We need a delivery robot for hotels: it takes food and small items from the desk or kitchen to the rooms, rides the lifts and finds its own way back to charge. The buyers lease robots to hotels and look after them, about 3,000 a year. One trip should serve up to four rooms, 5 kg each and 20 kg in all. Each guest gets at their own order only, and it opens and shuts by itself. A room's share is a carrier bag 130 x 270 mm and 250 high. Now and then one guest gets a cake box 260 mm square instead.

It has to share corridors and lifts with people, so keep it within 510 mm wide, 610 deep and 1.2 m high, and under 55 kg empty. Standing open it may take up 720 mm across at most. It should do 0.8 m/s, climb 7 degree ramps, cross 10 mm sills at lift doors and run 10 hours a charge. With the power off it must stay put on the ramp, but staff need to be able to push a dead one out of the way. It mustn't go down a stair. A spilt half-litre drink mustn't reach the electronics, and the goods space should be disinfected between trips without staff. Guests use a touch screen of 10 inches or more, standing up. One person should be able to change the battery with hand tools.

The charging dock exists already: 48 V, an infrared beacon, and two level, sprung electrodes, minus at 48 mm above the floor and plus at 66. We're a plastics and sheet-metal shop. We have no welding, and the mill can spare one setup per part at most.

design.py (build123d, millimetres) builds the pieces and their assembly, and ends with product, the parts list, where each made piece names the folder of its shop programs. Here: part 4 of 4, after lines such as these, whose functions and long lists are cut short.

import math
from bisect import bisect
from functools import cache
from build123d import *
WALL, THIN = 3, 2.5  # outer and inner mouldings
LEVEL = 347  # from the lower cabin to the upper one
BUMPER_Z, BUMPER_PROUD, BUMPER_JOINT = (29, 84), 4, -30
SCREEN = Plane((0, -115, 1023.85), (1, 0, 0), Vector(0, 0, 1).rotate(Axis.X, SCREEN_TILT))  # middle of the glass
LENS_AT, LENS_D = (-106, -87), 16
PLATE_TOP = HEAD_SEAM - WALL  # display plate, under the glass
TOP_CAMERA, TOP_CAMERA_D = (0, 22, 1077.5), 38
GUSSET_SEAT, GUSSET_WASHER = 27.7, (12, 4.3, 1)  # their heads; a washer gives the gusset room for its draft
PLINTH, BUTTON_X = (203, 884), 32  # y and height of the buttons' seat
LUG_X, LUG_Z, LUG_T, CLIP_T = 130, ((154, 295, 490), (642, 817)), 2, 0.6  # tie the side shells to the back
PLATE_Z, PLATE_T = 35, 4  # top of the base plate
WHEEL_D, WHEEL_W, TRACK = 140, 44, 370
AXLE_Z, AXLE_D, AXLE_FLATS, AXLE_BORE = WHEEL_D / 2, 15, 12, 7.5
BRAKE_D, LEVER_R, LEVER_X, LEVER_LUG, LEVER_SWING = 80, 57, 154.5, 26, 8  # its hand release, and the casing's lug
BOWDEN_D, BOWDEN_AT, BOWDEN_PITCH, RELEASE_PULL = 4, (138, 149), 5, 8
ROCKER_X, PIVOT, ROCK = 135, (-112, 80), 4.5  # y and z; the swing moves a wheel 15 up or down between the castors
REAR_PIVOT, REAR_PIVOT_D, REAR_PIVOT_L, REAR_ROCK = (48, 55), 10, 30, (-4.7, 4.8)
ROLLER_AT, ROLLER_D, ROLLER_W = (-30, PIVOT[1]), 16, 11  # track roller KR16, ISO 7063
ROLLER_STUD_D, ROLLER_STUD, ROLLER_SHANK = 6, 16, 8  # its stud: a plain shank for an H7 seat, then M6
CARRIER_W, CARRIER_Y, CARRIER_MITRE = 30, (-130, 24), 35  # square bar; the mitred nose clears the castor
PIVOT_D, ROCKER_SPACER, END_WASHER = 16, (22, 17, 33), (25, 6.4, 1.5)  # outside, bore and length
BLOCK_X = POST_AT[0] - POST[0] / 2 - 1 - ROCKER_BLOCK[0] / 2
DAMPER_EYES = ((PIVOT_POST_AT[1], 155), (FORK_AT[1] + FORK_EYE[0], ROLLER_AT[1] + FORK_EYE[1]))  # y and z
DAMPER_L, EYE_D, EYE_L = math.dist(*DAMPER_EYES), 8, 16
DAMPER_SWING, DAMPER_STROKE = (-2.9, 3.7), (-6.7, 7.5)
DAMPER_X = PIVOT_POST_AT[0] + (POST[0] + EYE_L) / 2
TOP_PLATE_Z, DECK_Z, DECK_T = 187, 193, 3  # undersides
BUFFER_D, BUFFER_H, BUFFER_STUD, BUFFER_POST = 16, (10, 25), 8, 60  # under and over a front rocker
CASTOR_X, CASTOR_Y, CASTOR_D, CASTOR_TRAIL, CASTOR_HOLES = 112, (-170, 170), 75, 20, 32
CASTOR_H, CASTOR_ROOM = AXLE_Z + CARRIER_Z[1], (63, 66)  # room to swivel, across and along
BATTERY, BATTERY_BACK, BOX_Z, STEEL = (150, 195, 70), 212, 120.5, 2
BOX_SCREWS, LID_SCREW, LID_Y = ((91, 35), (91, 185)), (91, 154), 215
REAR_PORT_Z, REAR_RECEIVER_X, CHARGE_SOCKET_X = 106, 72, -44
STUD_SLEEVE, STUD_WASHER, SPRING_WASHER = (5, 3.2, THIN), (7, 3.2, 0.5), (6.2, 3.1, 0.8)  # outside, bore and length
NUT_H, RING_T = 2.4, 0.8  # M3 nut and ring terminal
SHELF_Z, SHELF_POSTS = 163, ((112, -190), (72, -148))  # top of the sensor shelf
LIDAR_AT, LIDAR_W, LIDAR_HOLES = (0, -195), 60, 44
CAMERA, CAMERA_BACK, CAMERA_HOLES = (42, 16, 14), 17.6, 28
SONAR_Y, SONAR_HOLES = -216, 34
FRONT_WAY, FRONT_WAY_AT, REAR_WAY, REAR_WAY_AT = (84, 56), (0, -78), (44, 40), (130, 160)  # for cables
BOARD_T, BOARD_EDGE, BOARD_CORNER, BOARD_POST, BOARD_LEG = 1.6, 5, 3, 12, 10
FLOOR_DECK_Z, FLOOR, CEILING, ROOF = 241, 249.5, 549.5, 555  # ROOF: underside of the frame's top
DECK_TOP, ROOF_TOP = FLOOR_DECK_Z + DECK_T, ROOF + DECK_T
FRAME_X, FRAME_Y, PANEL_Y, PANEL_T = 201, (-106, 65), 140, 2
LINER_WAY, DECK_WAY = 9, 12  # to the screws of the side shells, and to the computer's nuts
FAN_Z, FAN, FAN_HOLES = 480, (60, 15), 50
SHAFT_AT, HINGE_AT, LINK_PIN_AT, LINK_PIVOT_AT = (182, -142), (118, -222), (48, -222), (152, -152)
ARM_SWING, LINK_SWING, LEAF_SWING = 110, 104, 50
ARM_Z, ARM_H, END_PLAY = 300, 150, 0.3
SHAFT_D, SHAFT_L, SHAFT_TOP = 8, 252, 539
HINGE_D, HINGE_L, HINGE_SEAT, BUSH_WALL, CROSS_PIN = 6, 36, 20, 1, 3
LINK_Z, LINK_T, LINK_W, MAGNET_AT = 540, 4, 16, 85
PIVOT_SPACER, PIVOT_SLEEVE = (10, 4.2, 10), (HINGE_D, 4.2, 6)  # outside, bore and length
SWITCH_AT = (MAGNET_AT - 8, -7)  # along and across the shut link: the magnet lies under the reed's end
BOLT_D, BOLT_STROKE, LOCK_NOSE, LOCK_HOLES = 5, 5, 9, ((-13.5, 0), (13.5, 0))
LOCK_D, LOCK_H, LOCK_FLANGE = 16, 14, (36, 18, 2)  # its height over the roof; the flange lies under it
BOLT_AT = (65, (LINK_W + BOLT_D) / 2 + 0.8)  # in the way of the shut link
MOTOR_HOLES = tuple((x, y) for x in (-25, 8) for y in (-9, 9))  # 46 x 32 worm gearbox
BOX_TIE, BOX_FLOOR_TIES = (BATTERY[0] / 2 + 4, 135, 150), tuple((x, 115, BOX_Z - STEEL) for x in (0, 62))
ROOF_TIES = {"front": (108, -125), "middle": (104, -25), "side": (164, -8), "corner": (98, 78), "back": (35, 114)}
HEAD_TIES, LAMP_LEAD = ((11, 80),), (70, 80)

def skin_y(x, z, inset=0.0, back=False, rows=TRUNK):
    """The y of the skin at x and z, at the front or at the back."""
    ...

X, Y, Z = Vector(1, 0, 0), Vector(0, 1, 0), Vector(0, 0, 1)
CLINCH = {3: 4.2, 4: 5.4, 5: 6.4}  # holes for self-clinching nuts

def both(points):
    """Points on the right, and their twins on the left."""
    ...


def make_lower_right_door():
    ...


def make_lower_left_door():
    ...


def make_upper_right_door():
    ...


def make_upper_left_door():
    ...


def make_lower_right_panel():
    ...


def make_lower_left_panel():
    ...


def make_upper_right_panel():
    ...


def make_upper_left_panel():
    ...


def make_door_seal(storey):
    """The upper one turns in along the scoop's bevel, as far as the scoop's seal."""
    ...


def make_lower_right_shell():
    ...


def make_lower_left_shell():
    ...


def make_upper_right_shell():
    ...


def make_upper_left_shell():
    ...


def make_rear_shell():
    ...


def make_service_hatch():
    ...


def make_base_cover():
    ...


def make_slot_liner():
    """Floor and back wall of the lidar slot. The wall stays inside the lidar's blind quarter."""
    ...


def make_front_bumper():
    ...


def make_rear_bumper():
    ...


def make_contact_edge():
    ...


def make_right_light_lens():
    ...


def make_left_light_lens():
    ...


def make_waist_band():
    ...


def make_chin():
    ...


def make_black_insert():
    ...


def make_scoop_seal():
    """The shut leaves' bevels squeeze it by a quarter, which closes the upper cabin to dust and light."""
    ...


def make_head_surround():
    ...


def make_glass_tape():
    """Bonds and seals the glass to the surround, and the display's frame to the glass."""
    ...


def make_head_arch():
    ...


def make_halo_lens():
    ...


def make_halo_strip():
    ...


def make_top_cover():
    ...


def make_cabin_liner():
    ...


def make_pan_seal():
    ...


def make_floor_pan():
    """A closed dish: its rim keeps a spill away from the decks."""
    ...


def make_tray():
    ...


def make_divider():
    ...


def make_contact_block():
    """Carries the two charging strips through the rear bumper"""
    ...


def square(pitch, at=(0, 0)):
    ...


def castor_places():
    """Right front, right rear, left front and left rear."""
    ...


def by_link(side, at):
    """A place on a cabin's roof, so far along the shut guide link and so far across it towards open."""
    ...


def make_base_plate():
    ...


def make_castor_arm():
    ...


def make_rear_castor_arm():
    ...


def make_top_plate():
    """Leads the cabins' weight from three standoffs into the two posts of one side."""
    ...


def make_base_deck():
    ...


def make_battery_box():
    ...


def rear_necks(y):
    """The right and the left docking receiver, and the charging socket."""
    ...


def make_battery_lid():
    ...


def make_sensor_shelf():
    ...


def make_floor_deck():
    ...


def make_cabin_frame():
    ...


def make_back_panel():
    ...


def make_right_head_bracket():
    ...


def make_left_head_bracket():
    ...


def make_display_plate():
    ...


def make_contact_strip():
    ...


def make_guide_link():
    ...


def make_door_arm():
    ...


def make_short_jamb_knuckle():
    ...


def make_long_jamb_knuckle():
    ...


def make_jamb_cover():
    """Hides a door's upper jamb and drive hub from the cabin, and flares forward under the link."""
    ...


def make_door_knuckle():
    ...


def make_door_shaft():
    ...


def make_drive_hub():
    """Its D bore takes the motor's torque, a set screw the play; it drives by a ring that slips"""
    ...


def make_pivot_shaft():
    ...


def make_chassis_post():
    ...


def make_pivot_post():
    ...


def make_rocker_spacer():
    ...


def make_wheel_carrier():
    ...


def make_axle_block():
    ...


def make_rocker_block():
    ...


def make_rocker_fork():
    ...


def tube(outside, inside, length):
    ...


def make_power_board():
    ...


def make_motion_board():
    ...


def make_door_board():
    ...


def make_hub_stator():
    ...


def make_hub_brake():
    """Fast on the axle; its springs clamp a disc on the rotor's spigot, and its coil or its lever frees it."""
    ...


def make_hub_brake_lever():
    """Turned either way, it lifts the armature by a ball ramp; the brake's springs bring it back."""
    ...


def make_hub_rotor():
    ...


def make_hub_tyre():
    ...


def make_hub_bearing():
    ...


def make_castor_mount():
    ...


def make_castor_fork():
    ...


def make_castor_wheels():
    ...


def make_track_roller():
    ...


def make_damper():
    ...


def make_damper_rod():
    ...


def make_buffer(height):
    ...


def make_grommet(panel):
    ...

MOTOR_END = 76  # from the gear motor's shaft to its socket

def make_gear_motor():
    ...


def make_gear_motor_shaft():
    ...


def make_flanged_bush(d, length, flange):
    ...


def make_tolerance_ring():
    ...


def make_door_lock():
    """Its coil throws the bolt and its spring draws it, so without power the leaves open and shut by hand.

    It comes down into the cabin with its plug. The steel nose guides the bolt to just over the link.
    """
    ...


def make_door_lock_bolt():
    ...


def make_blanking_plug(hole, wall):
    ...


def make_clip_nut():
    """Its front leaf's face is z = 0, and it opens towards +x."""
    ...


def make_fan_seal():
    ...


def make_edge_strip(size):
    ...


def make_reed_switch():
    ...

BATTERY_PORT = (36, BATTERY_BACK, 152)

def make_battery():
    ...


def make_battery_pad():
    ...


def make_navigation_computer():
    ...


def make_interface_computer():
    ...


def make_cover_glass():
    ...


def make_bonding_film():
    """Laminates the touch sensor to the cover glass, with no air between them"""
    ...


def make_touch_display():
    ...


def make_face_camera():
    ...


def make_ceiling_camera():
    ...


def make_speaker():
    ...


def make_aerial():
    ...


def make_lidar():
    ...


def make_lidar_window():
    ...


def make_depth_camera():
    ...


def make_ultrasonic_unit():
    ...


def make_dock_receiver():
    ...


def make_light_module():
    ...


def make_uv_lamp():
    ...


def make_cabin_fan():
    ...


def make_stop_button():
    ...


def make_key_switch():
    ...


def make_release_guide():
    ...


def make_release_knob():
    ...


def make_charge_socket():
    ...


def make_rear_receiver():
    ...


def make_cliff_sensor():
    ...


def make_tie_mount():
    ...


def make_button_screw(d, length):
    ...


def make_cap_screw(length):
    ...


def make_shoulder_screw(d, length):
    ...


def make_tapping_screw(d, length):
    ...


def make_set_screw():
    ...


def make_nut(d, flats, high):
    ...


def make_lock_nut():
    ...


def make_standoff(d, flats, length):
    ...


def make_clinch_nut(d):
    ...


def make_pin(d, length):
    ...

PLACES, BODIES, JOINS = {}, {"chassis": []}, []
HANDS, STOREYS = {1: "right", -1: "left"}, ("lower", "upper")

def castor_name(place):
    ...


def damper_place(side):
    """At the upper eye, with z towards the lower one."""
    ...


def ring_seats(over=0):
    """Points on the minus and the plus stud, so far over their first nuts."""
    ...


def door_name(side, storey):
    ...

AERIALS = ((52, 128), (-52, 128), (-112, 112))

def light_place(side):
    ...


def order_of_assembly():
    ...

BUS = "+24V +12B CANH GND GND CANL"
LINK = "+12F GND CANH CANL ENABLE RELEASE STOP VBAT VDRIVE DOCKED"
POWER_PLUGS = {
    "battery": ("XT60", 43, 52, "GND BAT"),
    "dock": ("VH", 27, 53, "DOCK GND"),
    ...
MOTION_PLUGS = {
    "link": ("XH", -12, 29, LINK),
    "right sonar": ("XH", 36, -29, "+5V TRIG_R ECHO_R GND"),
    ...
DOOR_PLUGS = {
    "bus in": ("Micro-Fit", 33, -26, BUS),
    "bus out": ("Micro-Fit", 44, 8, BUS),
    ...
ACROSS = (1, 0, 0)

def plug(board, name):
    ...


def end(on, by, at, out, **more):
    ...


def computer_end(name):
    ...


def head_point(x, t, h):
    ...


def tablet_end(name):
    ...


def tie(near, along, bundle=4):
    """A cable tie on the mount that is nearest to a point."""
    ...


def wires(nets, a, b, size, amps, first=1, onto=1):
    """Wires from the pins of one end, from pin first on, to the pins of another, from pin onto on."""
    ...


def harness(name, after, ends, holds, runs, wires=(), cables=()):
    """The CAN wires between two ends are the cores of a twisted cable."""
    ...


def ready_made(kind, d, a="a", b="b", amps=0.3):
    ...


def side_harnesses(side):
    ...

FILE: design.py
def base_harnesses():
    power, motion = "Power board-1", "Motion board-1"
    yield harness(
        "board link", "Damper-2", {"a": plug(power, "link"), "b": plug(motion, "link")}, {},
        [["a", 85, (-12, -17, 90), "b"]], wires=wires(LINK, "a", "b", "AWG26", 0.5),
    )
    yield harness(
        "lidar", "Navigation computer-1",
        {"a": end("Lidar-1", "lead", (0, LIDAR_AT[1] + LIDAR_W / 2, 199.7), Y), "b": computer_end("lidar")}, {},
        [["a", 130, (0, -105, 199.7), "b"]], cables=ready_made("Cat6", 4),
    )
    yield harness(
        "lidar supply", "@base deck",
        {"a": plug(motion, "lidar"), "b": end("Lidar-1", "lead", (-12, LIDAR_AT[1] + LIDAR_W / 2, SHELF_Z + 9), Y)},
        {"t": tie((0, -135, PLATE_Z), Y)},
        [["b", 215, (-12, -122, 160), (-4, -160, 70), "t", 95, (-7, -112, 54), (-12, -97, 72), (-19, -87, 76), "a"]],
        wires=wires(MOTION_PLUGS["lidar"][3], "a", "b", "AWG26", 0.25),
    )
    right, left, socket_at = rear_necks(LID_Y + STEEL)
    yield harness(
        "rear sensors", "@base deck",
        {
            "a": plug(motion, "rear"),
            "sonar": end("Ultrasonic unit-3", "JST PH 4", (0, LID_Y + STEEL, REAR_PORT_Z), -Y, row=ACROSS),
            "right": end("Rear receiver-1", "JST PH 3", Vector(right) - Y * 14, -Y, row=ACROSS, keyed="a label"),
            "left": end("Rear receiver-2", "JST PH 3", Vector(left) - Y * 14, -Y, row=ACROSS, keyed="a label"),
        },
        {"t": tie(BOX_FLOOR_TIES[0], Y, 5)},
        [
            taped("a", 205, (24, -30, 100), (4, 10, 108), "t"),
            ["t", 155, (4, 160, 62), "sonar"],
            ["t", 175, (20, 150, 70), (36, 160, 100), (68, 178, 106), "right"],
            ["t", 175, (-20, 145, 70), (-36, 150, 100), (-68, 174, 106), "left"],
        ],
        wires=[
            *wires("+5V TRIG_L ECHO_B GND", "a", "sonar", "AWG26", 0.02),
            *wires("+3V3 IR_R GND", "a", "right", "AWG26", 0.01, 5),
            *wires("+3V3 IR_L GND", "a", "left", "AWG26", 0.01, 8),
        ],
    )
    yield harness(
        "battery", "@charging contacts",
        {"a": plug(power, "battery"), "b": end("Battery-1", "XT60", BATTERY_PORT, Y, row=ACROSS, after="@battery lid")},
        {"t": tie((12, 160, PLATE_Z), Y, 8)},
        [["a", 135, (38, 120, 100), (22, 132, 60), "t", 190, (26, 212, 62), (40, 242, 105), (38, 250, 138), "b"]],
        wires=[["GND", "a.1", "b.1", "AWG12 silicone black", 13], ["BAT", "a.2", "b.2", "AWG12 silicone red", 13]],
    )
    minus, plus = ring_seats()
    yield harness(
        "charging", "@charging contacts",
        {
            "a": plug(power, "dock"),
            "b": plug(power, "socket"),
            "minus": end("Stud M3x12-2", "ring M3", minus, X, row=(0, -1, 0)),
            "plus": end("Stud M3x12-3", "ring M3", plus, -X, row=(0, -1, 0)),
            "socket": end("Charge socket-1", "solder", Vector(socket_at) - Y * 16, -Y),
        },
        {"t": tie((-12, 160, PLATE_Z), Y, 5)},
        [
            ["a", 105, (18, 120, 80), "t", 105, (-5, 230, 48), "minus"],
            ["b", 95, (6, 120, 76), "t", 115, (0, 230, 64), "plus"],
            ["t", 150, (-14, 198, 62), (-22, 172, 84), (-40, 176, 104), "socket"],
        ],
        wires=[
            ["DOCK", "a.1", "plus.1", "AWG20 red", 2],
            ["GND", "a.2", "minus.1", "AWG20 black", 2],
            ["SOCKET", "b.1", "socket.1", "AWG20 red", 2],
            ["GND", "b.3", "socket.2", "AWG20 black", 2],
        ],
    )


def bumper_harnesses():
    """The front bumper comes off with its lights and contact edge, at two inline plugs."""
    for_lights = {"by": "JST SM 4", "at": (-12, -190, 58), "row": ACROSS}
    for_edge = {"by": "JST SM 2", "at": (10, -190, 46), "row": ACROSS}
    yield harness(
        "bumper feed", "Damper-2",
        {
            "a": {**plug("Motion board-1", "bumper"), "keyed": "a label"},
            "lights": {**for_lights, "out": (0, 1, 0), "mates": "Corner lights.a"},
            "edge": {**for_edge, "out": (0, 1, 0), "mates": "Contact edge.a"},
        },
        {"t": tie((0, -135, PLATE_Z), Y)},
        [["a", 65, (0, -99, 66), (0, -114, 52), "t", 55, "lights"], ["t", 50, "edge"]],
        wires=[
            *wires("+12F LIGHTS +12F LIGHTS", "a", "lights", "AWG26", 0.03),
            *wires("EDGE GND", "a", "edge", "AWG26", 0.01, 5),
        ],
    )
    ends = {"a": {**for_lights, "out": (0, -1, 0), "mates": "Bumper feed.lights"}}
    holds, runs = {}, []
    for k, (s, hand) in enumerate(HANDS.items(), 1):
        at, patch = Plane(light_place(s)), f"{hand} tape"
        holds[patch] = {
            "by": "tape", "on": "Front bumper-1", "at": (s * 112, skin_y(112, 68, 0.3), 68), "along": (s, 0.26, 0)
        }
        over_sensor = [(s * 22 - 8, -222, 72), (s * 55, -236, 80), (s * 88, -243, 74)]
        runs.append(["a", 138 + s * 12, *over_sensor, patch, 62, (s * 140, -228, 73), hand])
        ends[hand] = end(f"Light module-{k}", "lead", at.from_local_coords((-s * 10, 2, 1)), at.x_dir * -s)
    yield harness(
        "corner lights", "@front bumper", ends, holds, runs,
        wires=[
            *wires("+12F LIGHTS", "a", "right", "AWG26", 0.03), *wires("+12F LIGHTS", "a", "left", "AWG26", 0.03, 3)
        ],
    )
    yield harness(
        "contact edge", "@front bumper",
        {
            "a": {**for_edge, "out": (0, -1, 0), "mates": "Bumper feed.edge", "fitted_in_place": True},
            "b": end("Contact edge-1", "lead", (0, skin_y(0, 40, -BUMPER_PROUD), 40), Y),
        },
        {}, [["a", 60, (3, -228, 42), "b"]], wires=wires("EDGE GND", "a", "b", "AWG26", 0.01),
    )


def cabin_harnesses(storey):
    board, z, name = f"Door board-{storey + 1}", storey * LEVEL, STOREYS[storey]
    roof, panel = ROOF_TOP + z, f"@{name} back panel"
    for k, (s, hand) in enumerate(HANDS.items(), 2 * storey + 1):
        nets = DOOR_PLUGS[f"{hand} door"][3].split()
        ends = {
            "a": plug(board, f"{hand} door"),
            "motor": end(
                f"Gear motor-{k}", "JST PH 6", (s * SHAFT_AT[0], SHAFT_AT[1] + MOTOR_END, roof + 12.5), Y, row=ACROSS
            ),
        }
        switch, lock = (Plane(Pos(Z=z) * by_link(s, at)) for at in (SWITCH_AT, BOLT_AT))
        ends["shut"] = end(f"Reed switch-{k}", "lead", switch.from_local_coords((-9, 0, 3.5)), -switch.x_dir)
        ends["lock"] = end(f"Door lock-{k}", "JST PH 2", lock.origin + Z * LOCK_H, Z, row=tuple(lock.x_dir))
        holds = {place: tie((s * x, y, roof), Y) for place, (x, y) in ROOF_TIES.items()}
        holds["panel"] = {**tie((s * 45, PANEL_Y, 470 + z), Z), "after": panel}
        runs = [
            ["shut", 70, (s * 106, -165, roof + 8), "front"],
            # slack enough to draw the lock down into the cabin and unplug it
            ["lock", 125, (s * 94, -184, roof + 18), (s * 70, -165, roof + 12), (s * 92, -148, roof + 9), "front"],
            taped("motor", 62, "side", 135, (s * 152, 44, roof + 8), (s * 108, 56, roof + 8), "corner"),
            taped("front", 103, "middle", 106, "corner", 100, (s * 85, 102, roof + 8), (s * 50, 92, roof + 8), "back"),
            taped("back", 135, (s * 21, 146, roof), (s * 30, 152, 530 + z), "panel"),
            ["panel", 95, (s * 36, 180, 418 + z), "a"],
        ]
        leads = []
        for unit, first, count in (("motor", 0, 6), ("shut", 6, 2), ("lock", 8, 2)):
            leads += wires(" ".join(nets[first : first + count]), "a", unit, "AWG26", 0.2, first + 1)
        if s < 0:
            ends |= {
                "b": plug(board, "lamp"),
                "lamp": end(
                    f"UV lamp-{storey + 1}", "JST PH 2", (-LAMP_LEAD[0], LAMP_LEAD[1], CEILING + z), Z, row=ACROSS
                ),
            }
            runs += [["lamp", 80, (-58, 82, roof + 18), "back"], ["panel", 105, (-20, 180, 420 + z), "b"]]
            leads += wires(DOOR_PLUGS["lamp"][3], "b", "lamp", "AWG26", 0.17)
        yield harness(f"{name} {hand} door", f"@{name} cabin", ends, holds, runs, wires=leads)
    yield harness(
        f"{name} fan", f"Door board-{storey + 1}",
        {
            "a": plug(board, "fan"),
            "b": end(f"Cabin fan-{storey + 1}", "lead", (14, PANEL_Y + 12, FAN_Z - FAN[0] / 2 + z), -Z),
        }, {},
        [["a", 70, (11, 176, 415 + z), "b"]], wires=wires(DOOR_PLUGS["fan"][3], "a", "b", "AWG26", 0.07),
    )


def bus(a, b):
    return wires(BUS, a, b, "AWG22", 1.7)


def taped(*via):
    return {"via": list(via), "cover": "tape"}


def riser_harnesses():
    """The bus climbs the left of the back panels, network and buttons' wires the right."""
    power, lower, upper, roof = "Power board-1", "Door board-1", "Door board-2", ROOF_TOP + LEVEL
    under_right, under_left = both(BOX_FLOOR_TIES[1:])

    def ties(side, *heights):
        return {
            f"z{z}": {**tie((side * 72, PANEL_Y, z), Z, 6), "after": f"@{STOREYS[z > ROOF]} back panel"}
            for z in heights
        }

    yield harness(
        "lower bus", "@base deck",
        {
            "a": plug(power, "bus"),
            "b": plug(lower, "bus in"),
            "c": plug(power, "computer"),
            "d": computer_end("supply"),
        },
        {"under": tie(under_left, X, 7), "box": tie((-79, 135, 150), Z, 7), **ties(-1, 300)},
        [
            ["a", 88, (-14, 108, 98), "under", 66, (-84, 122, 118), "box"],
            ["c", 80, (-28, 108, 92), "under"],
            taped("box", 180, (-116, 150, 188), (-108, 146, 214), (-55, 128, 213), "d"),
            taped("box", 205, (-116, 165, 185), (-112, 174, 218), (-80, 172, 255), "z300"),
            ["z300", 100, (-55, 188, 335), "b"],
        ],
        wires=[*bus("a", "b"), *wires(POWER_PLUGS["computer"][3], "c", "d", "AWG22", 1.8)],
    )
    yield harness(
        "middle bus", "@upper back panel", {
            "a": plug(lower, "bus out"), "b": plug(upper, "bus in")
        }, ties(-1, 425, 510, 647),
        [
            ["a", 95, (-58, 190, 385), "z425"],
            taped("z425", 88, "z510", 155, (-72, 172, 575), "z647"),
            ["z647", 100, (-55, 188, 682), "b"],
        ],
        wires=bus("a", "b"),
    )
    yield harness(
        "head bus", "@upper back panel", {"a": plug(upper, "bus out"), "b": tablet_end("supply")},
        {**ties(-1, 772, 857), "roof": tie((-11, 80, roof), Y)},
        [
            ["a", 95, (-58, 190, 732), "z772"],
            taped("z772", 88, "z857", 180, (-50, 158, 880), (-10, 152, 892), (-8, 135, 922), "roof"),
            ["roof", 190, (-12, 30, 950), (-14, -22, 1010), "b"],
        ],
        wires=[wire for wire in bus("a", "b") if wire[1] not in ("a.1", "a.4")],
    )
    y, z = PLINTH
    yield harness(
        "buttons and network", "@base deck",
        {
            "a": computer_end("head"),
            "b": {**tablet_end("network"), "after": "@upper back panel"},
            "c": plug(power, "buttons"),
            "stop": end("Stop button-1", "spade 2.8", (BUTTON_X, y, z - 34), -Z, row=ACROSS, pitch=3.6),
            "power": end("Key switch-1", "spade 2.8", (-BUTTON_X, y, z - 28), -Z, row=ACROSS, pitch=6),
        },
        {
            "under": tie(under_right, X, 5),
            "box": tie(BOX_TIE, Z),
            **ties(1, 300, 425, 510, 647, 772, 857),
            "roof": tie((11, 80, roof), Y),
        },
        [
            taped(
                "c", 165, (-36, 90, 86), (15, 82, 98), "under", 66, (83, 122, 119), "box", 200,
                (116, 165, 185), (112, 174, 218), (84, 172, 255), "z300",
            ),
            ["a", 145, (50, 160, 218), (64, 176, 250), "z300"],
            taped("z300", 128, "z425", 88, "z510", 150, (72, 172, 575), "z647", 128, "z772"),
            [
                "z772", 88, "z857", 180, (48, 165, 884), (12, 152, 900), (9, 125, 925),
                "roof", 190, (13, 30, 950), (14, 0, 1015), "b",
            ],
            ["z772", 170, (70, 200, 785), (40, 215, 770), "stop"],
            ["z772", 210, (40, 178, 790), (-25, 184, 785), "power"],
        ],
        wires=[
            *wires("+12F RUN STOP GND", "c", "stop", "AWG24", 0.02),
            *wires("FEED ON", "c", "power", "AWG24", 0.01, 5),
        ],
        cables=ready_made("Cat6", 4),
    )


def head_harnesses():
    down, along = -SCREEN.z_dir, SCREEN.y_dir
    for name, at, out, via in (
        ("face camera", head_point(*LENS_AT, -12), down, [(-98, -88, -44), (-52, -70, -42)]),
        ("ceiling camera", Vector(TOP_CAMERA) - Z * 12, -Z, [(8, 128, -40), (34, 70, -40)]),
    ):
        cores = zip(("+5V", "DM", "DP", "GND"), "1234", ("red", "white", "green", "black"))
        usb = {"kind": "4x0.08 screened twisted pair", "d": 2.8, "from": "a", "to": "b"}
        yield harness(
            name, "@display", {"a": tablet_end(name), "b": end(f"{name.capitalize()}-1", "lead", at, out)}, {},
            [["b", 125, *(head_point(*p) for p in via), "a"]],
            cables=[{**usb, "cores": [[net, pin, pin, colour, 0.2] for net, pin, colour in cores]}],
        )
    via = [head_point(20, 135, -55), head_point(85, 115, -55), head_point(50, 70, -42)]
    yield harness(
        "halo", "@display",
        {"a": tablet_end("halo"), "b": end("Halo strip-1", "lead", head_point(0, 171, -68.2), -along)}, {},
        [{"via": ["b", 215, *via, "a"], "cover": "twisted"}],
        wires=wires("+12B DATA GND", "a", "b", "AWG28", 0.2),
    )
    yield harness(
        "display", "@display", {
            "a": end("Touch display-1", "lead", head_point(0, 64, -14), down), "b": tablet_end("display")
        }, {},
        [
            ["a", 145, head_point(0, 68, -55), head_point(-16, 98, -62), head_point(-33, 90, -42), "b"]
        ], cables=ready_made("USB cable", 3, amps=0.8),
    )
    for k, (x, t) in enumerate(AERIALS, 1):
        socket_at = head_point(x / 2, 25, PLATE_TOP - STEEL - 21)
        yield harness(
            f"aerial {k}", "@display",
            {
                "a": end(f"Aerial-{k}", "lead", head_point(x, t, PLATE_TOP - 1), down),
                "b": end("Interface computer-1", "U.FL", socket_at, down, exit=tuple(along)),
            }, {},
            [
                ["a", 125, head_point(x * 0.9, t - 15, -48), head_point(x * 0.55, 55, -53), "b"]
            ], cables=ready_made("coax", 1.13, amps=0.01),
        )


def harnesses():
    sets = (
        side_harnesses(1), side_harnesses(-1), base_harnesses(), bumper_harnesses(),
        cabin_harnesses(0), cabin_harnesses(1), riser_harnesses(), head_harnesses(),
    )
    return [each for found in sets for each in found]


# ---------------------------------------------------------------- bill of materials
SILVER, WHITE, BLACK, POWDER = "#b9c3cd paint", "white plastic", "black plastic", "black paint"
ALLOY, PROFILE, MILD = "aluminium 5052-H32", "aluminium 6063-T6", "steel DC01"


def made(material, finish, *names):
    return {name: {"folder": name.lower().replace(" ", "_"), "material": material, "finish": finish} for name in names}


def bought(name, material, finish, grams, threads=(), **more):
    return {
        "bought": name,
        "material": material,
        "finish": finish,
        "grams": grams,
        **({"threads": list(threads)} if threads else {}),
        **more,
    }


def thread(d, points, way, depth, male=False, pitch=None):
    pitch = pitch or {3: 0.5, 4: 0.7, 5: 0.8, 6: 1, 8: 1.25}[d]
    return [
        {"male": male, "d": d, "pitch": pitch, "from": tuple(Vector(p)), "to": tuple(Vector(p) + way * depth)}
        for p in points
    ]


def standoff(d, flats, length, grams):
    ends = thread(d, [(0, 0, 0)], Z, min(12, length)) + thread(d, [(0, 0, length)] * (length > 12), -Z, 12)
    return bought(
        f"hexagon standoff M{d} x {length}, female-female, {flats} across flats, steel",
        "steel",
        "zinc steel",
        grams,
        ends,
    )


def pieces():
    leaves = [door_name(side, storey).capitalize() for storey in (0, 1) for side in HANDS]
    hub = "hub servo motor 48 V 5.5 A, 8.5 N m, 140 mm tyre, with driver, encoder, CAN and 4 N m spring-applied brake"
    hub += " with hand release"
    castor = "twin-wheel swivel castor 75, polyurethane tread, unhooded, plate 42 x 42, 50 kg"
    damper = "hydraulic damper 12 / 4, 90 between 8 mm eyes, 25 mm stroke, 2.5 N s/mm both ways"
    release = "pull knob control, M16 neck, 8 mm stroke, with two Bowden cables and their adjusters"
    worm = "self-locking worm gear motor 24 V 0.15 A, 10 rpm, 1 N m, gears for 2.5 N m, with Hall encoder"
    lock = "fail-safe solenoid bolt actuator 24 V 0.2 A, holds from 7 V, 5 mm stroke, sprung in, flanged, guide nose"
    lidar = "lidar 270 degrees, 12 V 3 W, with supply and Ethernet leads"
    foam = "self-adhesive semi-closed-cell EPDM foam strip 6 x 5.5, under 3 kPa at 25% squeeze"
    neck = thread(16, [(0, 0, -0.5)], -Z, 11.5, True, 1)
    return {
        **made("ABS", SILVER, *(f"{leaf} {kind}" for leaf in leaves for kind in ("door", "shell"))),
        **made("ABS", SILVER, "Head surround", "Head arch", "Top cover", "Rear shell", "Service hatch", "Base cover"),
        **made("ASA", WHITE, *(f"{leaf} panel" for leaf in leaves), "Cabin liner", "Floor pan", "Chin"),
        **made("PP", WHITE, "Tray"),  # a grade that is stabilised against ultraviolet
        **made("ASA", WHITE, "Divider", "Jamb cover"),
        **made("PC-ABS", BLACK, "Waist band", "Slot liner", "Front bumper", "Rear bumper"),
        **made("PC-ABS V0", BLACK, "Contact block"),
        **made("PC", BLACK, "Black insert"),
        **made("foam", "#0e0f12 plastic", "Glass tape"),  # black acrylic foam, adhesive on both sides
        **made("foam", "black foam", "Scoop seal"),  # the door seals' semi-closed-cell EPDM, adhesive on one side
        **made("PC", "#2a5bd7 plastic", "Right light lens", "Left light lens"),
        **made("PC", "#a9b4d8 plastic", "Halo lens"),
        **made("mild steel S235", POWDER, "Base plate", "Castor arm"),
        **made("structural steel S355", POWDER, "Rear castor arm"),
        **made(
            MILD, "zinc steel", "Battery box", "Battery lid", "Sensor shelf",
            "Display plate", "Right head bracket", "Left head bracket",
        ),
        **made(ALLOY, "aluminium", "Base deck", "Floor deck", "Cabin frame", "Back panel", "Top plate"),
        **made(PROFILE, "white paint", "Door arm", "Short jamb knuckle", "Long jamb knuckle", "Door knuckle"),
        **made("aluminium 6061-T6", "aluminium", "Wheel carrier", "Axle block", "Rocker spacer"),
        **made("aluminium 6061-T6", "aluminium", "Chassis post", "Pivot post", "Rocker block", "Rocker fork"),
        **made("stainless steel 303", "stainless steel", "Door shaft", "Drive hub", "Pivot shaft"),
        **made("stainless steel 304", "stainless steel", "Guide link"),
        **made("copper", "nickel", "Contact strip"),  # rigid: the dock's electrodes are the sprung ones
        **made("FR4", "green", "Power board", "Motion board", "Door board"),
        "Hub motor stator": bought(hub, "steel", "copper", 1500),
        "Hub motor brake": bought(hub, "steel", "zinc steel", 430),
        "Hub motor brake lever": bought(hub, "steel", "zinc steel", 6),
        "Hub motor rotor": bought(hub, "aluminium", "aluminium", 1100),
        "Hub motor tyre": bought(hub, "rubber", "black rubber", 260),
        "Hub motor bearing": bought(hub, "bearing steel", "steel", 30),
        "Castor mount": bought(castor, "steel", "zinc steel", 65),
        "Castor fork": bought(castor, "zinc alloy", POWDER, 105),
        "Castor wheels": bought(castor, "PA6", BLACK, 150),
        **{
            name: bought(
                f"rubber stop buffer {BUFFER_D} x {high}, one stud M5 x {BUFFER_STUD}", "rubber", "black rubber", grams,
                thread(5, [(0, 0, 0)], -Z, BUFFER_STUD, True),
            )
            for name, high, grams in zip(("Short buffer", "Long buffer"), BUFFER_H, (6, 10))
        },
        "Bush 16x12": bought("flanged plain bush 16 x 18 x 12, flange 24, plastic", "acetal (POM)", "grey plastic", 1),
        "Bush 10x10": bought("flanged plain bush 10 x 12 x 10, flange 18, plastic", "acetal (POM)", "grey plastic", 1),
        "Track roller": bought(
            "stud-type track roller KR16, 16 x 11, stud 6 x 16, with hexagon socket", "bearing steel", "steel", 19,
            thread(ROLLER_STUD_D, [(0, 0, -ROLLER_SHANK)], -Z, ROLLER_STUD - ROLLER_SHANK, True),
        ),
        "Damper": bought(damper, "steel", POWDER, 40),
        "Damper rod": bought(damper, "steel", "chrome", 17),
        **{
            f"Shoulder screw {d}x{length}": bought(
                f"shoulder screw {d} x {length}, M{d - 2}, ISO 7379, 12.9", "alloy steel 12.9", "blackened steel",
                grams, thread(d - 2, [(0, 0, 0)], -Z, d + 3, True),
            )
            for d, length, grams in ((EYE_D, EYE_L, 13.5), (REAR_PIVOT_D, REAR_PIVOT_L, 32.7))
        },
        "End washer": bought("large or penny washer M6, 25 x 1.5, zinc steel", "steel", "zinc steel", 5.4),
        "Gusset washer": bought("self-adhesive polyamide washer 12 x 4.3 x 1", "PA6", BLACK, 0.1),
        "Clip nut M4": bought(
            "U clip nut M4 for 2 mm panel", "spring steel", "zinc steel", 2.5,
            thread(4, [(0, 0, -LUG_T - CLIP_T)], -Z, 4),
        ),
        "Grommet": bought("rubber grommet for a 10 mm hole, 10 x 6.5, 2 mm panel", "rubber", "black rubber", 0.5),
        "Deck grommet": bought("rubber grommet for a 10 mm hole, 10 x 6.5, 3 mm panel", "rubber", "black rubber", 0.5),
        "Gear motor": bought(worm, "zinc alloy", "zinc alloy", 147, thread(3, MOTOR_HOLES, -Z, 6)),
        "Gear motor shaft": bought(worm, "steel", "steel", 9),
        "Bush 8x10": bought("flanged plain bush 8 x 10 x 10, flange 15, plastic", "acetal (POM)", "grey plastic", 0.6),
        "Bush 6x10": bought("flanged plain bush 6 x 8 x 10, flange 12, plastic", "acetal (POM)", "grey plastic", 0.4),
        "Bush 6x4": bought("flanged plain bush 6 x 8 x 4, flange 12, plastic", "acetal (POM)", "grey plastic", 0.2),
        "Tolerance ring": bought(
            "tolerance ring 8 x 9.5 x 10, slips at 1.8 N m", "stainless spring steel 301", "stainless steel", 0.4
        ),
        "Door lock": bought(lock, "steel", "zinc steel", 30),
        "Door lock bolt": bought(lock, "steel", "steel", 5),
        "Pivot spacer": bought("spacer sleeve 10 x 4.2 x 10", "stainless steel", "stainless steel", 5),
        "Pivot sleeve": bought("spacer sleeve 6 h9 x 4.2 x 6", "stainless steel", "stainless steel", 0.7),
        "Blanking plug": bought("barbed blanking plug for a 9 mm hole", "silicone", WHITE, 0.4),
        "Deck plug": bought("barbed blanking plug for a 12 mm hole", "silicone", WHITE, 0.7),
        "Pan seal": bought("self-adhesive food-grade hollow silicone profile 6 x 5.5, 860 long", "silicone", WHITE, 17),
        "Sealing screw M4x8": bought(
            "self-sealing button head screw M4 x 8 with a silicone ring under its head",
            "stainless steel", "stainless steel", 1.2, thread(4, [(0, 0, 0)], -Z, 8, True),
        ),
        "Fan seal": bought("self-adhesive hollow rubber profile 7 x 10.5, 270 long", "rubber EPDM", "black rubber", 6),
        "Front edge strip": bought("self-adhesive rubber angle 4 x 4.5, 260 long", "rubber EPDM", "black rubber", 2.5),
        "Rear edge strip": bought("self-adhesive rubber angle 4 x 4.5, 150 long", "rubber EPDM", "black rubber", 1.5),
        "Reed switch": bought(
            "reed switch 100 V 0.5 A, 10 to 15 ampere-turns, self-adhesive flat pack with leads", "ABS", BLACK, 3
        ),
        "Battery": bought(
            "lithium-ion battery pack 48 V 12 Ah with 40 A protection board and thermistor",
            "ABS", "#27457c plastic", 3900,
        ),
        "Battery pad": bought("self-adhesive foam pad 76 x 50 x 4", "foam", "black foam", 2),
        "Navigation computer": bought("fanless navigation computer 12 V 15 W", "aluminium", "dark grey paint", 750),
        "Interface computer": bought(
            "interface computer 12 V 6 W with amplifier, 4G and Wi-Fi", "aluminium", "aluminium", 190
        ),
        "Touch display": bought(
            "touch display module 11.6 inch, 5 V 4 W, for a bonded 2 mm cover glass", "glass", "#1c2468 plastic", 480
        ),
        "Bonding film": bought("optically clear adhesive film 256 x 143 x 0.4", "acrylic", "clear", 15),
        "Cover glass": bought("toughened cover glass 2 mm, grey tinted, cut to shape", "glass", "#14161c clear", 410),
        "Face camera": bought("USB camera module 5 V, 16 mm bezel", "ABS", "#1b1c20 plastic", 4),
        "Ceiling camera": bought("USB ceiling camera 5 V, 40 mm bezel", "ABS", "dark grey plastic", 15),
        "Speaker": bought("box speaker 8 ohm 2 W with leads", "ABS", BLACK, 18),
        "Aerial": bought("self-adhesive film aerial with coax lead", "PET", BLACK, 2),
        "Halo strip": bought("self-adhesive side-bending LED strip 12 V 2 W, blue", "silicone", WHITE, 12),
        "Light module": bought("self-adhesive LED module 12 V 0.3 W, blue", "PC", WHITE, 2),
        "Lidar": bought(lidar, "aluminium", "aluminium", 170, thread(3, square(LIDAR_HOLES), Z, 8)),
        "Lidar window": bought(lidar, "PC", BLACK, 50),
        "Depth camera": bought(
            "USB stereo depth camera 5 V 1.5 W", "aluminium", POWDER, 30, thread(3, both([(CAMERA_HOLES / 2, 0)]), Z, 8)
        ),
        "Ultrasonic unit": bought(
            "ultrasonic range finder 5 V, two transducers", "ABS", BLACK, 22,
            thread(3, both([(SONAR_HOLES / 2, 0)]), Z, 8),
        ),
        "Dock receiver": bought("self-adhesive infrared docking receiver 3.3 V", "ABS", "grey plastic", 8),
        "Rear receiver": bought("infrared docking receiver 3.3 V, M16 neck", "ABS", BLACK, 10, neck),
        "Cliff sensor": bought(
            "infrared cliff sensor 3.3 V, range set from 20 to 200 mm, M16 neck, with leads", "ABS", BLACK, 6, neck
        ),
        "Lower door seal": bought(f"{foam}, 320 long", "foam", "black foam", 0.8),
        "Upper door seal": bought(f"{foam}, 305 long", "foam", "black foam", 0.8),
        "Contact edge": bought(
            "self-adhesive safety contact edge 12 mm, with leads", "rubber EPDM", "dark grey rubber", 30
        ),
        "UV lamp": bought("UV-C LED bar 24 V 4 W with guard", "aluminium", "white paint", 110),
        "Cabin fan": bought("axial fan 60 x 60 x 15, 24 V 1.5 W", "PBT", BLACK, 40),
        "Stop button": bought(
            "emergency stop button 16 mm, 30 mm head, twist release, 2 NC", "PA6", "red plastic", 16, neck
        ),
        "Key switch": bought("key switch, on and off, M16 neck, 60 V 1 A", "zinc alloy", "chrome", 25, neck),
        "Release guide": bought(release, "brass", "nickel", 30, neck),
        "Release knob": bought(release, "PA6", BLACK, 10),
        "Charge socket": bought("panel charging socket M16, 2 poles, 60 V 5 A", "brass", "nickel", 30, neck),
        "Panel nut": bought("panel nut M16 x 1", "brass", "nickel", 3, thread(16, [(0, 0, 0)], Z, 3, pitch=1)),
        "Tie mount": bought("self-adhesive cable tie mount 19 x 19", "PA6", WHITE, 1),
        "Standoff M3x10": standoff(3, 5.5, BOARD_LEG, 1.6),
        "Standoff M5x30": standoff(5, 10, 30, 17),
        "Standoff M5x45": standoff(5, 10, 45, 27),
        "Standoff M5x60": standoff(5, 10, BUFFER_POST, 37),
        "Standoff M4x80": standoff(4, 8, 80, 32),
        "Stud sleeve": bought("brass spacer sleeve 5 x 3.2 x 2.5", "brass", "brass", 0.25),
        "Spring washer M3": bought("spring lock washer M3, DIN 127 B, 3.1 x 6.2 x 0.8", "steel", "zinc steel", 0.1),
        "Washer M3": {"bought": "ISO7089 M3"},
        "Spring pin 3x14": bought("slotted spring pin ISO 8752 3 x 14", "spring steel", "oiled spring steel", 0.5),
        **{name: {"bought": f"ISO7380 {name.split()[-1]}"} for name in PLACES if name.startswith("Screw")},
        **{name: {"bought": f"TAPPING {name.split()[-1]}"} for name in PLACES if name.startswith("Tapping")},
        **{name: {"bought": f"ISO4762 {name.split()[-1]}"} for name in PLACES if name.startswith("Cap")},
        "Set screw M4x5": {"bought": "ISO4026 M4x5"},
        "Nut M3": {"bought": "ISO4032 M3"},
        "Lock nut M4": {"bought": "ISO10511 M4"},
        **{f"Clinch nut M{d}": {"bought": f"CLINCH M{d}"} for d in CLINCH},
        "Board post": {"bought": "STANDOFF M3x12"},
        "Stud M3x12": {"bought": "STUD M3x12"},
        "Hinge pin": {"bought": f"ISO2338 {HINGE_D}x{HINGE_L}"},
        "Link pin": {"bought": "ISO2338 6x16"},
        "Link magnet": {"bought": "MAGNET 6x6"},
    }


def release_cable(side):
    """The Bowden cable from a brake's lever, up through the decks, to the knob on the rear shoulder"""
    hand, (x, y), top = HANDS[side], BOWDEN_AT, AXLE_Z + LEVER_R
    way = [
        (f"{hand} brake lever", (LEVER_X, 4, top), Y),
        (f"{hand} carrier", (LEVER_X, LEVER_LUG, top), Y),
        ("chassis", (x + 10, y - 50, top + 8), Y),
        *(("chassis", (x, y, z), Z) for z in (DECK_Z, DECK_TOP, DECK_TOP + LEVEL)),
        ("chassis", (BOWDEN_PITCH / 2, PLINTH[0], PLINTH[1] - 60), Z),
        ("brake release", (BOWDEN_PITCH / 2, PLINTH[0], PLINTH[1] - 22), Z),
    ]
    through = [[body, (side * at[0], *at[1:]), tuple(along)] for body, at, along in way]
    return {"d": BOWDEN_D, "finish": "black plastic", "through": through}

def mechanism():
    """The joints, and what drives, closes and stops them."""
    parts = {key: [] for key in ("joints", "drives", "loops", "stops", "couples", "cables")}
    wheels = []

    def hinge(name, on, at, axis, **more):
        parts["joints"].append(
            {"name": name, "type": "hinge", "on": on, "moves": name, "at": tuple(at), "axis": tuple(axis), **more}
        )

    hinge("brake release", "chassis", (0, *PLINTH), Z, type="slide", range=(0, RELEASE_PULL), holds_by="hand")
    for k, (side, hand) in enumerate(HANDS.items()):
        carrier, wheel, rocker = f"{hand} carrier", f"{hand} wheel", f"{hand} suspension"
        hinge(rocker, "chassis", (side * ROCKER_X, *PIVOT), X, moves=carrier, range=(-ROCK, ROCK), holds_by="load")
        hinge(wheel, carrier, (side * TRACK / 2, 0, AXLE_Z), X)
        parts["drives"].append(
            {
                "joint": wheel,
                "by": [f"Hub motor stator-{k + 1}", f"Hub motor rotor-{k + 1}"],
                "rated": 8.5,
                "peak": 25.5,
                "speed": 655,
                "brake": True,
            }
        )
        wheels.append([wheel, f"Hub motor tyre-{k + 1}"])
        for at, pair in ((-ROCK, ("Axle block", "Short buffer")), (ROCK, ("Wheel carrier", "Long buffer"))):
            parts["stops"].append({"joint": rocker, "at": at, "between": [f"{piece}-{k + 1}" for piece in pair]})
        rear, damper, rod, eye = f"{hand} rear rocker", f"{hand} damper", f"{hand} damper rod", damper_place(side)
        hinge(rear, "chassis", (side * BLOCK_X, *REAR_PIVOT), X, range=REAR_ROCK, holds_by="load")
        hinge(damper, "chassis", eye.origin, X, range=DAMPER_SWING, holds_by="load")
        hinge(rod, damper, eye.origin, eye.z_dir, type="slide", range=DAMPER_STROKE, holds_by="load")
        parts["loops"] += [
            {
                "between": [rear, carrier], "type": "slot", "along": tuple(Y), "axis": tuple(X),
                "at": (side * (ROCKER_X - (CARRIER_W + ROLLER_W) / 2 - 1), *ROLLER_AT),
            },
            {"between": [rod, rear], "at": (side * DAMPER_X, *DAMPER_EYES[1]), "axis": tuple(X)},
        ]
        lever = f"{hand} brake lever"
        hinge(lever, carrier, (side * LEVER_X, 0, AXLE_Z), -X, range=(0, LEVER_SWING), holds_by="hand")
        parts["couples"].append(
            {"follows": lever, "drive": "brake release", "ratio": LEVER_SWING / RELEASE_PULL, "cable": True}
        )
        parts["cables"].append(release_cable(side))
    for k, place in enumerate([*castor_places()[::2], *castor_places()[1::2]]):
        name = castor_name(place)
        rocker = f"{name.split()[1]} {'carrier' if 'front' in name else 'rear rocker'}"
        hinge(name, rocker, place.position + Z * CASTOR_H, Z)
        hinge(f"{name} wheels", name, place.position + (0, CASTOR_TRAIL, CASTOR_D / 2), X)
        wheels.append([f"{name} wheels", f"Castor wheels-{k + 1}"])
    for k, (storey, side) in enumerate((storey, side) for storey in (0, 1) for side in HANDS):
        name, rise, axis = door_name(side, storey), storey * LEVEL, (0, 0, side)
        bolt, at = f"{name} bolt", tuple(by_link(side, BOLT_AT).position + Z * rise)
        drawn = {bolt: BOLT_STROKE}
        parts["joints"].append(
            {
                "name": bolt,
                "type": "slide",
                "on": "chassis",
                "moves": bolt,
                "at": at,
                "axis": (0, 0, 1),
                "range": (0, BOLT_STROKE),
            }
        )
        parts["drives"].append(
            {
                "joint": bolt,
                "by": [f"Door lock-{k + 1}", f"Door lock bolt-{k + 1}"],
                "rated": 0.5,
                "peak": 1,
                "speed": 100,
            }
        )
        hinge(
            f"{name} arm", "chassis",
            (side * SHAFT_AT[0], SHAFT_AT[1], ARM_Z + rise), axis,
            range=(0, ARM_SWING), after=drawn,
        )
        hinge(
            f"{name} leaf", f"{name} arm",
            (side * HINGE_AT[0], HINGE_AT[1], ARM_Z + rise), axis,
            range=(-LEAF_SWING, 0), after=drawn,
        )
        hinge(
            f"{name} link", "chassis",
            (side * LINK_PIVOT_AT[0], LINK_PIVOT_AT[1], LINK_Z + rise), axis,
            range=(0, LINK_SWING), after=drawn,
        )
        parts["loops"].append(
            {
                "between": [f"{name} leaf", f"{name} link"],
                "at": (side * LINK_PIN_AT[0], LINK_PIN_AT[1], LINK_Z - 5 + rise),
                "axis": axis,
            }
        )
        parts["drives"].append(
            {
                "joint": f"{name} arm",
                "by": [f"Gear motor-{k + 1}", f"Gear motor shaft-{k + 1}"],
                "rated": 1,
                "peak": 1.5,
                "speed": 48,
                "brake": True,
            }
        )
    return {**parts, "rolls": {"along": (0, -1, 0), "wheels": wheels}}


def doors(storey, angle):
    return {f"{door_name(side, storey)} arm": angle for side in HANDS}


def bolts(storey, lift):
    return {f"{door_name(side, storey)} bolt": lift for side in HANDS}


def copies(piece, shape):
    return [place * shape for place in PLACES[piece]]


if __name__ == "__main__":
    order = order_of_assembly()
    assembly = Compound(children=[
        *copies("Lower right door", make_lower_right_door()),  # Lower right door
        *copies("Lower right shell", make_lower_right_shell()),  # Lower right shell
        *copies("Lower left door", make_lower_left_door()),  # Lower left door
        *copies("Lower left shell", make_lower_left_shell()),  # Lower left shell
        *copies("Upper right door", make_upper_right_door()),  # Upper right door
        *copies("Upper right shell", make_upper_right_shell()),  # Upper right shell
        *copies("Upper left door", make_upper_left_door()),  # Upper left door
        *copies("Upper left shell", make_upper_left_shell()),  # Upper left shell
        *copies("Head surround", make_head_surround()),  # Head surround
        *copies("Head arch", make_head_arch()),  # Head arch
        *copies("Top cover", make_top_cover()),  # Top cover
        *copies("Rear shell", make_rear_shell()),  # Rear shell
        *copies("Service hatch", make_service_hatch()),  # Service hatch
        *copies("Base cover", make_base_cover()),  # Base cover
        *copies("Lower right panel", make_lower_right_panel()),  # Lower right panel
        *copies("Lower left panel", make_lower_left_panel()),  # Lower left panel
        *copies("Upper right panel", make_upper_right_panel()),  # Upper right panel
        *copies("Upper left panel", make_upper_left_panel()),  # Upper left panel
        *copies("Cabin liner", make_cabin_liner()),  # Cabin liner
        *copies("Floor pan", make_floor_pan()),  # Floor pan
        *copies("Chin", make_chin()),  # Chin
        *copies("Tray", make_tray()),  # Tray
        *copies("Divider", make_divider()),  # Divider
        *copies("Jamb cover", make_jamb_cover()),  # Jamb cover
        *copies("Waist band", make_waist_band()),  # Waist band
        *copies("Slot liner", make_slot_liner()),  # Slot liner
        *copies("Front bumper", make_front_bumper()),  # Front bumper
        *copies("Rear bumper", make_rear_bumper()),  # Rear bumper
        *copies("Contact block", make_contact_block()),  # Contact block
        *copies("Black insert", make_black_insert()),  # Black insert
        *copies("Scoop seal", make_scoop_seal()),  # Scoop seal
        *copies("Glass tape", make_glass_tape()),  # Glass tape
        *copies("Right light lens", make_right_light_lens()),  # Right light lens
        *copies("Left light lens", make_left_light_lens()),  # Left light lens
        *copies("Halo lens", make_halo_lens()),  # Halo lens
        *copies("Base plate", make_base_plate()),  # Base plate
        *copies("Battery box", make_battery_box()),  # Battery box
        *copies("Battery lid", make_battery_lid()),  # Battery lid
        *copies("Sensor shelf", make_sensor_shelf()),  # Sensor shelf
        *copies("Display plate", make_display_plate()),  # Display plate
        *copies("Right head bracket", make_right_head_bracket()),  # Right head bracket
        *copies("Left head bracket", make_left_head_bracket()),  # Left head bracket
        *copies("Base deck", make_base_deck()),  # Base deck
        *copies("Floor deck", make_floor_deck()),  # Floor deck
        *copies("Cabin frame", make_cabin_frame()),  # Cabin frame
        *copies("Back panel", make_back_panel()),  # Back panel
        *copies("Top plate", make_top_plate()),  # Top plate
        *copies("Door arm", make_door_arm()),  # Door arm
        *copies("Short jamb knuckle", make_short_jamb_knuckle()),  # Short jamb knuckle
        *copies("Long jamb knuckle", make_long_jamb_knuckle()),  # Long jamb knuckle
        *copies("Door knuckle", make_door_knuckle()),  # Door knuckle
        *copies("Wheel carrier", make_wheel_carrier()),  # Wheel carrier
        *copies("Axle block", make_axle_block()),  # Axle block
        *copies("Chassis post", make_chassis_post()),  # Chassis post
        *copies("Door shaft", make_door_shaft()),  # Door shaft
        *copies("Drive hub", make_drive_hub()),  # Drive hub
        *copies("Guide link", make_guide_link()),  # Guide link
        *copies("Pivot post", make_pivot_post()),  # Pivot post
        *copies("Pivot shaft", make_pivot_shaft()),  # Pivot shaft
        *copies("Rocker spacer", make_rocker_spacer()),  # Rocker spacer
        *copies("Castor arm", make_castor_arm()),  # Castor arm
        *copies("Rear castor arm", make_rear_castor_arm()),  # Rear castor arm
        *copies("Rocker block", make_rocker_block()),  # Rocker block
        *copies("Rocker fork", make_rocker_fork()),  # Rocker fork
        *copies("Contact strip", make_contact_strip()),  # Contact strip
        *copies("Power board", make_power_board()),  # Power board
        *copies("Motion board", make_motion_board()),  # Motion board
        *copies("Door board", make_door_board()),  # Door board
        *copies("Hub motor stator", make_hub_stator()),  # Hub motor stator
        *copies("Hub motor brake", make_hub_brake()),  # Hub motor brake
        *copies("Hub motor brake lever", make_hub_brake_lever()),  # Hub motor brake lever
        *copies("Hub motor rotor", make_hub_rotor()),  # Hub motor rotor
        *copies("Hub motor tyre", make_hub_tyre()),  # Hub motor tyre
        *copies("Hub motor bearing", make_hub_bearing()),  # Hub motor bearing
        *copies("Castor mount", make_castor_mount()),  # Castor mount
        *copies("Castor fork", make_castor_fork()),  # Castor fork
        *copies("Castor wheels", make_castor_wheels()),  # Castor wheels
        *copies("Short buffer", make_buffer(BUFFER_H[0])),  # Short buffer
        *copies("Long buffer", make_buffer(BUFFER_H[1])),  # Long buffer
        *copies("Bush 16x12", make_flanged_bush(PIVOT_D, 12, 24)),  # Bush 16x12
        *copies("Bush 10x10", make_flanged_bush(REAR_PIVOT_D, 10, 18)),  # Bush 10x10
        *copies("Track roller", make_track_roller()),  # Track roller
        *copies("Damper", make_damper()),  # Damper
        *copies("Damper rod", make_damper_rod()),  # Damper rod
        *copies("Shoulder screw 8x16", make_shoulder_screw(EYE_D, EYE_L)),  # Shoulder screw 8x16
        *copies("Shoulder screw 10x30", make_shoulder_screw(REAR_PIVOT_D, REAR_PIVOT_L)),  # Shoulder screw 10x30
        *copies("End washer", tube(*END_WASHER)),  # End washer
        *copies("Gusset washer", tube(*GUSSET_WASHER)),  # Gusset washer
        *copies("Grommet", make_grommet(STEEL)),  # Grommet
        *copies("Deck grommet", make_grommet(DECK_T)),  # Deck grommet
        *copies("Clip nut M4", make_clip_nut()),  # Clip nut M4
        *copies("Gear motor", make_gear_motor()),  # Gear motor
        *copies("Gear motor shaft", make_gear_motor_shaft()),  # Gear motor shaft
        *copies("Bush 8x10", make_flanged_bush(SHAFT_D, 10, 15)),  # Bush 8x10
        *copies("Bush 6x10", make_flanged_bush(HINGE_D, 10, 12)),  # Bush 6x10
        *copies("Bush 6x4", make_flanged_bush(HINGE_D, 4, 12)),  # Bush 6x4
        *copies("Tolerance ring", make_tolerance_ring()),  # Tolerance ring
        *copies("Door lock", make_door_lock()),  # Door lock
        *copies("Door lock bolt", make_door_lock_bolt()),  # Door lock bolt
        *copies("Pivot spacer", tube(*PIVOT_SPACER)),  # Pivot spacer
        *copies("Pivot sleeve", tube(*PIVOT_SLEEVE)),  # Pivot sleeve
        *copies("Blanking plug", make_blanking_plug(LINER_WAY, THIN)),  # Blanking plug
        *copies("Deck plug", make_blanking_plug(DECK_WAY, DECK_T)),  # Deck plug
        *copies("Pan seal", make_pan_seal()),  # Pan seal
        *copies("Fan seal", make_fan_seal()),  # Fan seal
        *copies("Front edge strip", make_edge_strip(FRONT_WAY)),  # Front edge strip
        *copies("Rear edge strip", make_edge_strip(REAR_WAY)),  # Rear edge strip
        *copies("Reed switch", make_reed_switch()),  # Reed switch
        *copies("Battery", make_battery()),  # Battery
        *copies("Battery pad", make_battery_pad()),  # Battery pad
        *copies("Navigation computer", make_navigation_computer()),  # Navigation computer
        *copies("Interface computer", make_interface_computer()),  # Interface computer
        *copies("Touch display", make_touch_display()),  # Touch display
        *copies("Cover glass", make_cover_glass()),  # Cover glass
        *copies("Bonding film", make_bonding_film()),  # Bonding film
        *copies("Face camera", make_face_camera()),  # Face camera
        *copies("Ceiling camera", make_ceiling_camera()),  # Ceiling camera
        *copies("Speaker", make_speaker()),  # Speaker
        *copies("Aerial", make_aerial()),  # Aerial
        *copies("Halo strip", make_halo_strip()),  # Halo strip
        *copies("Light module", make_light_module()),  # Light module
        *copies("Lidar", make_lidar()),  # Lidar
        *copies("Lidar window", make_lidar_window()),  # Lidar window
        *copies("Depth camera", make_depth_camera()),  # Depth camera
        *copies("Ultrasonic unit", make_ultrasonic_unit()),  # Ultrasonic unit
        *copies("Dock receiver", make_dock_receiver()),  # Dock receiver
        *copies("Rear receiver", make_rear_receiver()),  # Rear receiver
        *copies("Cliff sensor", make_cliff_sensor()),  # Cliff sensor
        *copies("Lower door seal", make_door_seal(0)),  # Lower door seal
        *copies("Upper door seal", make_door_seal(1)),  # Upper door seal
        *copies("Contact edge", make_contact_edge()),  # Contact edge
        *copies("UV lamp", make_uv_lamp()),  # UV lamp
        *copies("Cabin fan", make_cabin_fan()),  # Cabin fan
        *copies("Stop button", make_stop_button()),  # Stop button
        *copies("Key switch", make_key_switch()),  # Key switch
        *copies("Release guide", make_release_guide()),  # Release guide
        *copies("Release knob", make_release_knob()),  # Release knob
        *copies("Charge socket", make_charge_socket()),  # Charge socket
        *copies("Panel nut", make_nut(16, 19, 3)),  # Panel nut
        *copies("Tie mount", make_tie_mount()),  # Tie mount
        *copies("Standoff M3x10", make_standoff(3, 5.5, BOARD_LEG)),  # Standoff M3x10
        *copies("Standoff M5x30", make_standoff(5, 10, 30)),  # Standoff M5x30
        *copies("Standoff M5x45", make_standoff(5, 10, 45)),  # Standoff M5x45
        *copies("Standoff M5x60", make_standoff(5, 10, BUFFER_POST)),  # Standoff M5x60
        *copies("Standoff M4x80", make_standoff(4, 8, 80)),  # Standoff M4x80
        *copies("Spring pin 3x14", make_pin(3, 14)),  # Spring pin 3x14
        *copies("Screw M4x6", make_button_screw(4, 6)),  # Screw M4x6
        *copies("Screw M4x8", make_button_screw(4, 8)),  # Screw M4x8
        *copies("Sealing screw M4x8", make_button_screw(4, 8)),  # Sealing screw M4x8
        *copies("Screw M6x12", make_button_screw(6, 12)),  # Screw M6x12
        *copies("Screw M6x16", make_button_screw(6, 16)),  # Screw M6x16
        *copies("Screw M3x6", make_button_screw(3, 6)),  # Screw M3x6
        *copies("Screw M5x10", make_button_screw(5, 10)),  # Screw M5x10
        *copies("Screw M5x16", make_button_screw(5, 16)),  # Screw M5x16
        *copies("Screw M6x20", make_button_screw(6, 20)),  # Screw M6x20
        *copies("Screw M3x8", make_button_screw(3, 8)),  # Screw M3x8
        *copies("Screw M4x12", make_button_screw(4, 12)),  # Screw M4x12
        *copies("Screw M4x16", make_button_screw(4, 16)),  # Screw M4x16
        *copies("Screw M4x10", make_button_screw(4, 10)),  # Screw M4x10
        *copies("Screw M4x25", make_button_screw(4, 25)),  # Screw M4x25
        *copies("Screw M4x20", make_button_screw(4, 20)),  # Screw M4x20
        *copies("Tapping screw 2.9x9.5", make_tapping_screw(2.9, 9.5)),  # Tapping screw 2.9x9.5
        *copies("Tapping screw 3.5x13", make_tapping_screw(3.5, 13)),  # Tapping screw 3.5x13
        *copies("Tapping screw 2.9x13", make_tapping_screw(2.9, 13)),  # Tapping screw 2.9x13
        *copies("Cap screw M5x16", make_cap_screw(16)),  # Cap screw M5x16
        *copies("Cap screw M5x25", make_cap_screw(25)),  # Cap screw M5x25
        *copies("Set screw M4x5", make_set_screw()),  # Set screw M4x5
        *copies("Nut M3", make_nut(3, 5.5, NUT_H)),  # Nut M3
        *copies("Stud sleeve", tube(*STUD_SLEEVE)),  # Stud sleeve
        *copies("Washer M3", tube(*STUD_WASHER)),  # Washer M3
        *copies("Spring washer M3", tube(*SPRING_WASHER)),  # Spring washer M3
        *copies("Lock nut M4", make_lock_nut()),  # Lock nut M4
        *copies("Clinch nut M3", make_clinch_nut(3)),  # Clinch nut M3
        *copies("Clinch nut M4", make_clinch_nut(4)),  # Clinch nut M4
        *copies("Clinch nut M5", make_clinch_nut(5)),  # Clinch nut M5
        *copies("Board post", tube(CLINCH[3], 3, BOARD_POST)),  # Board post
        *copies("Stud M3x12", make_pin(3, 12)),  # Stud M3x12
        *copies("Hinge pin", make_pin(HINGE_D, HINGE_L)),  # Hinge pin
        *copies("Link pin", make_pin(HINGE_D, 16)),  # Link pin
        *copies("Link magnet", make_pin(6, 6)),  # Link magnet
    ])
    product = {
        "name": "Hotel delivery robot",
        "yearly": 3000,
        "pieces": pieces(),
        "bodies": BODIES,
        "joins": JOINS,
        **mechanism(),
        "harnesses": harnesses(),
        "order": order,
        "tools": [{"on": f"Tray-{k + 1}", "at": (0, -40, FLOOR + k * LEVEL), "payload_kg": 10} for k in (0, 1)],
        "carries": [{"on": [f"Tray-{k}"], "newtons": 100} for k in (1, 2)],
        "show": [
            {"move": {"roll": 600}, "seconds": 1.5},
            {"move": bolts(1, BOLT_STROKE), "seconds": 0.1},
            {"move": {**doors(1, ARM_SWING), **bolts(0, BOLT_STROKE)}, "seconds": 2.3},
            {"move": {**doors(1, 0), **doors(0, ARM_SWING)}, "seconds": 2.3},
            {"move": doors(0, 0), "seconds": 2.3},
            {"move": {**bolts(0, 0), **bolts(1, 0)}, "seconds": 0.1},
            {"move": {"roll": 0}, "seconds": 1.5},
        ],
        # 70 kg on 7 degrees asks 3.7 N m of a wheel, 4.9 to speed up, and 2.9 of its brake; 109 rpm give 0.8 m/s.
        # Motor or brake slows a wheel with 4 N m at most: 1.6 m/s2 laden, where the rear castors lift at 2.4,
        # and 1.9 with 10 kg at the front of the upper cabin, where they lift at 2.0.
        # Empty, it heels at 60 N m. Laden, its leading castors mount a 10 mm sill from rest at a friction of 0.56
        # forward and 0.63 in reverse.
        # The cameras see the floor from 0.75 m on; where they have not, it creeps at 0.1 m/s on its cliff sensors,
        # which lead the castors by 67 mm or more at a square edge, against a stop of 8 mm, or 18 at a ramp's foot.
        # A shut leaf is held by its bolt while the key switch is on; an open one yields to 13 N at its edge.
        "spec": {"size": [459, 549, 1081], "grams": 48000, "volts": 48, "watts": 55, "run_hours": 10},
    }
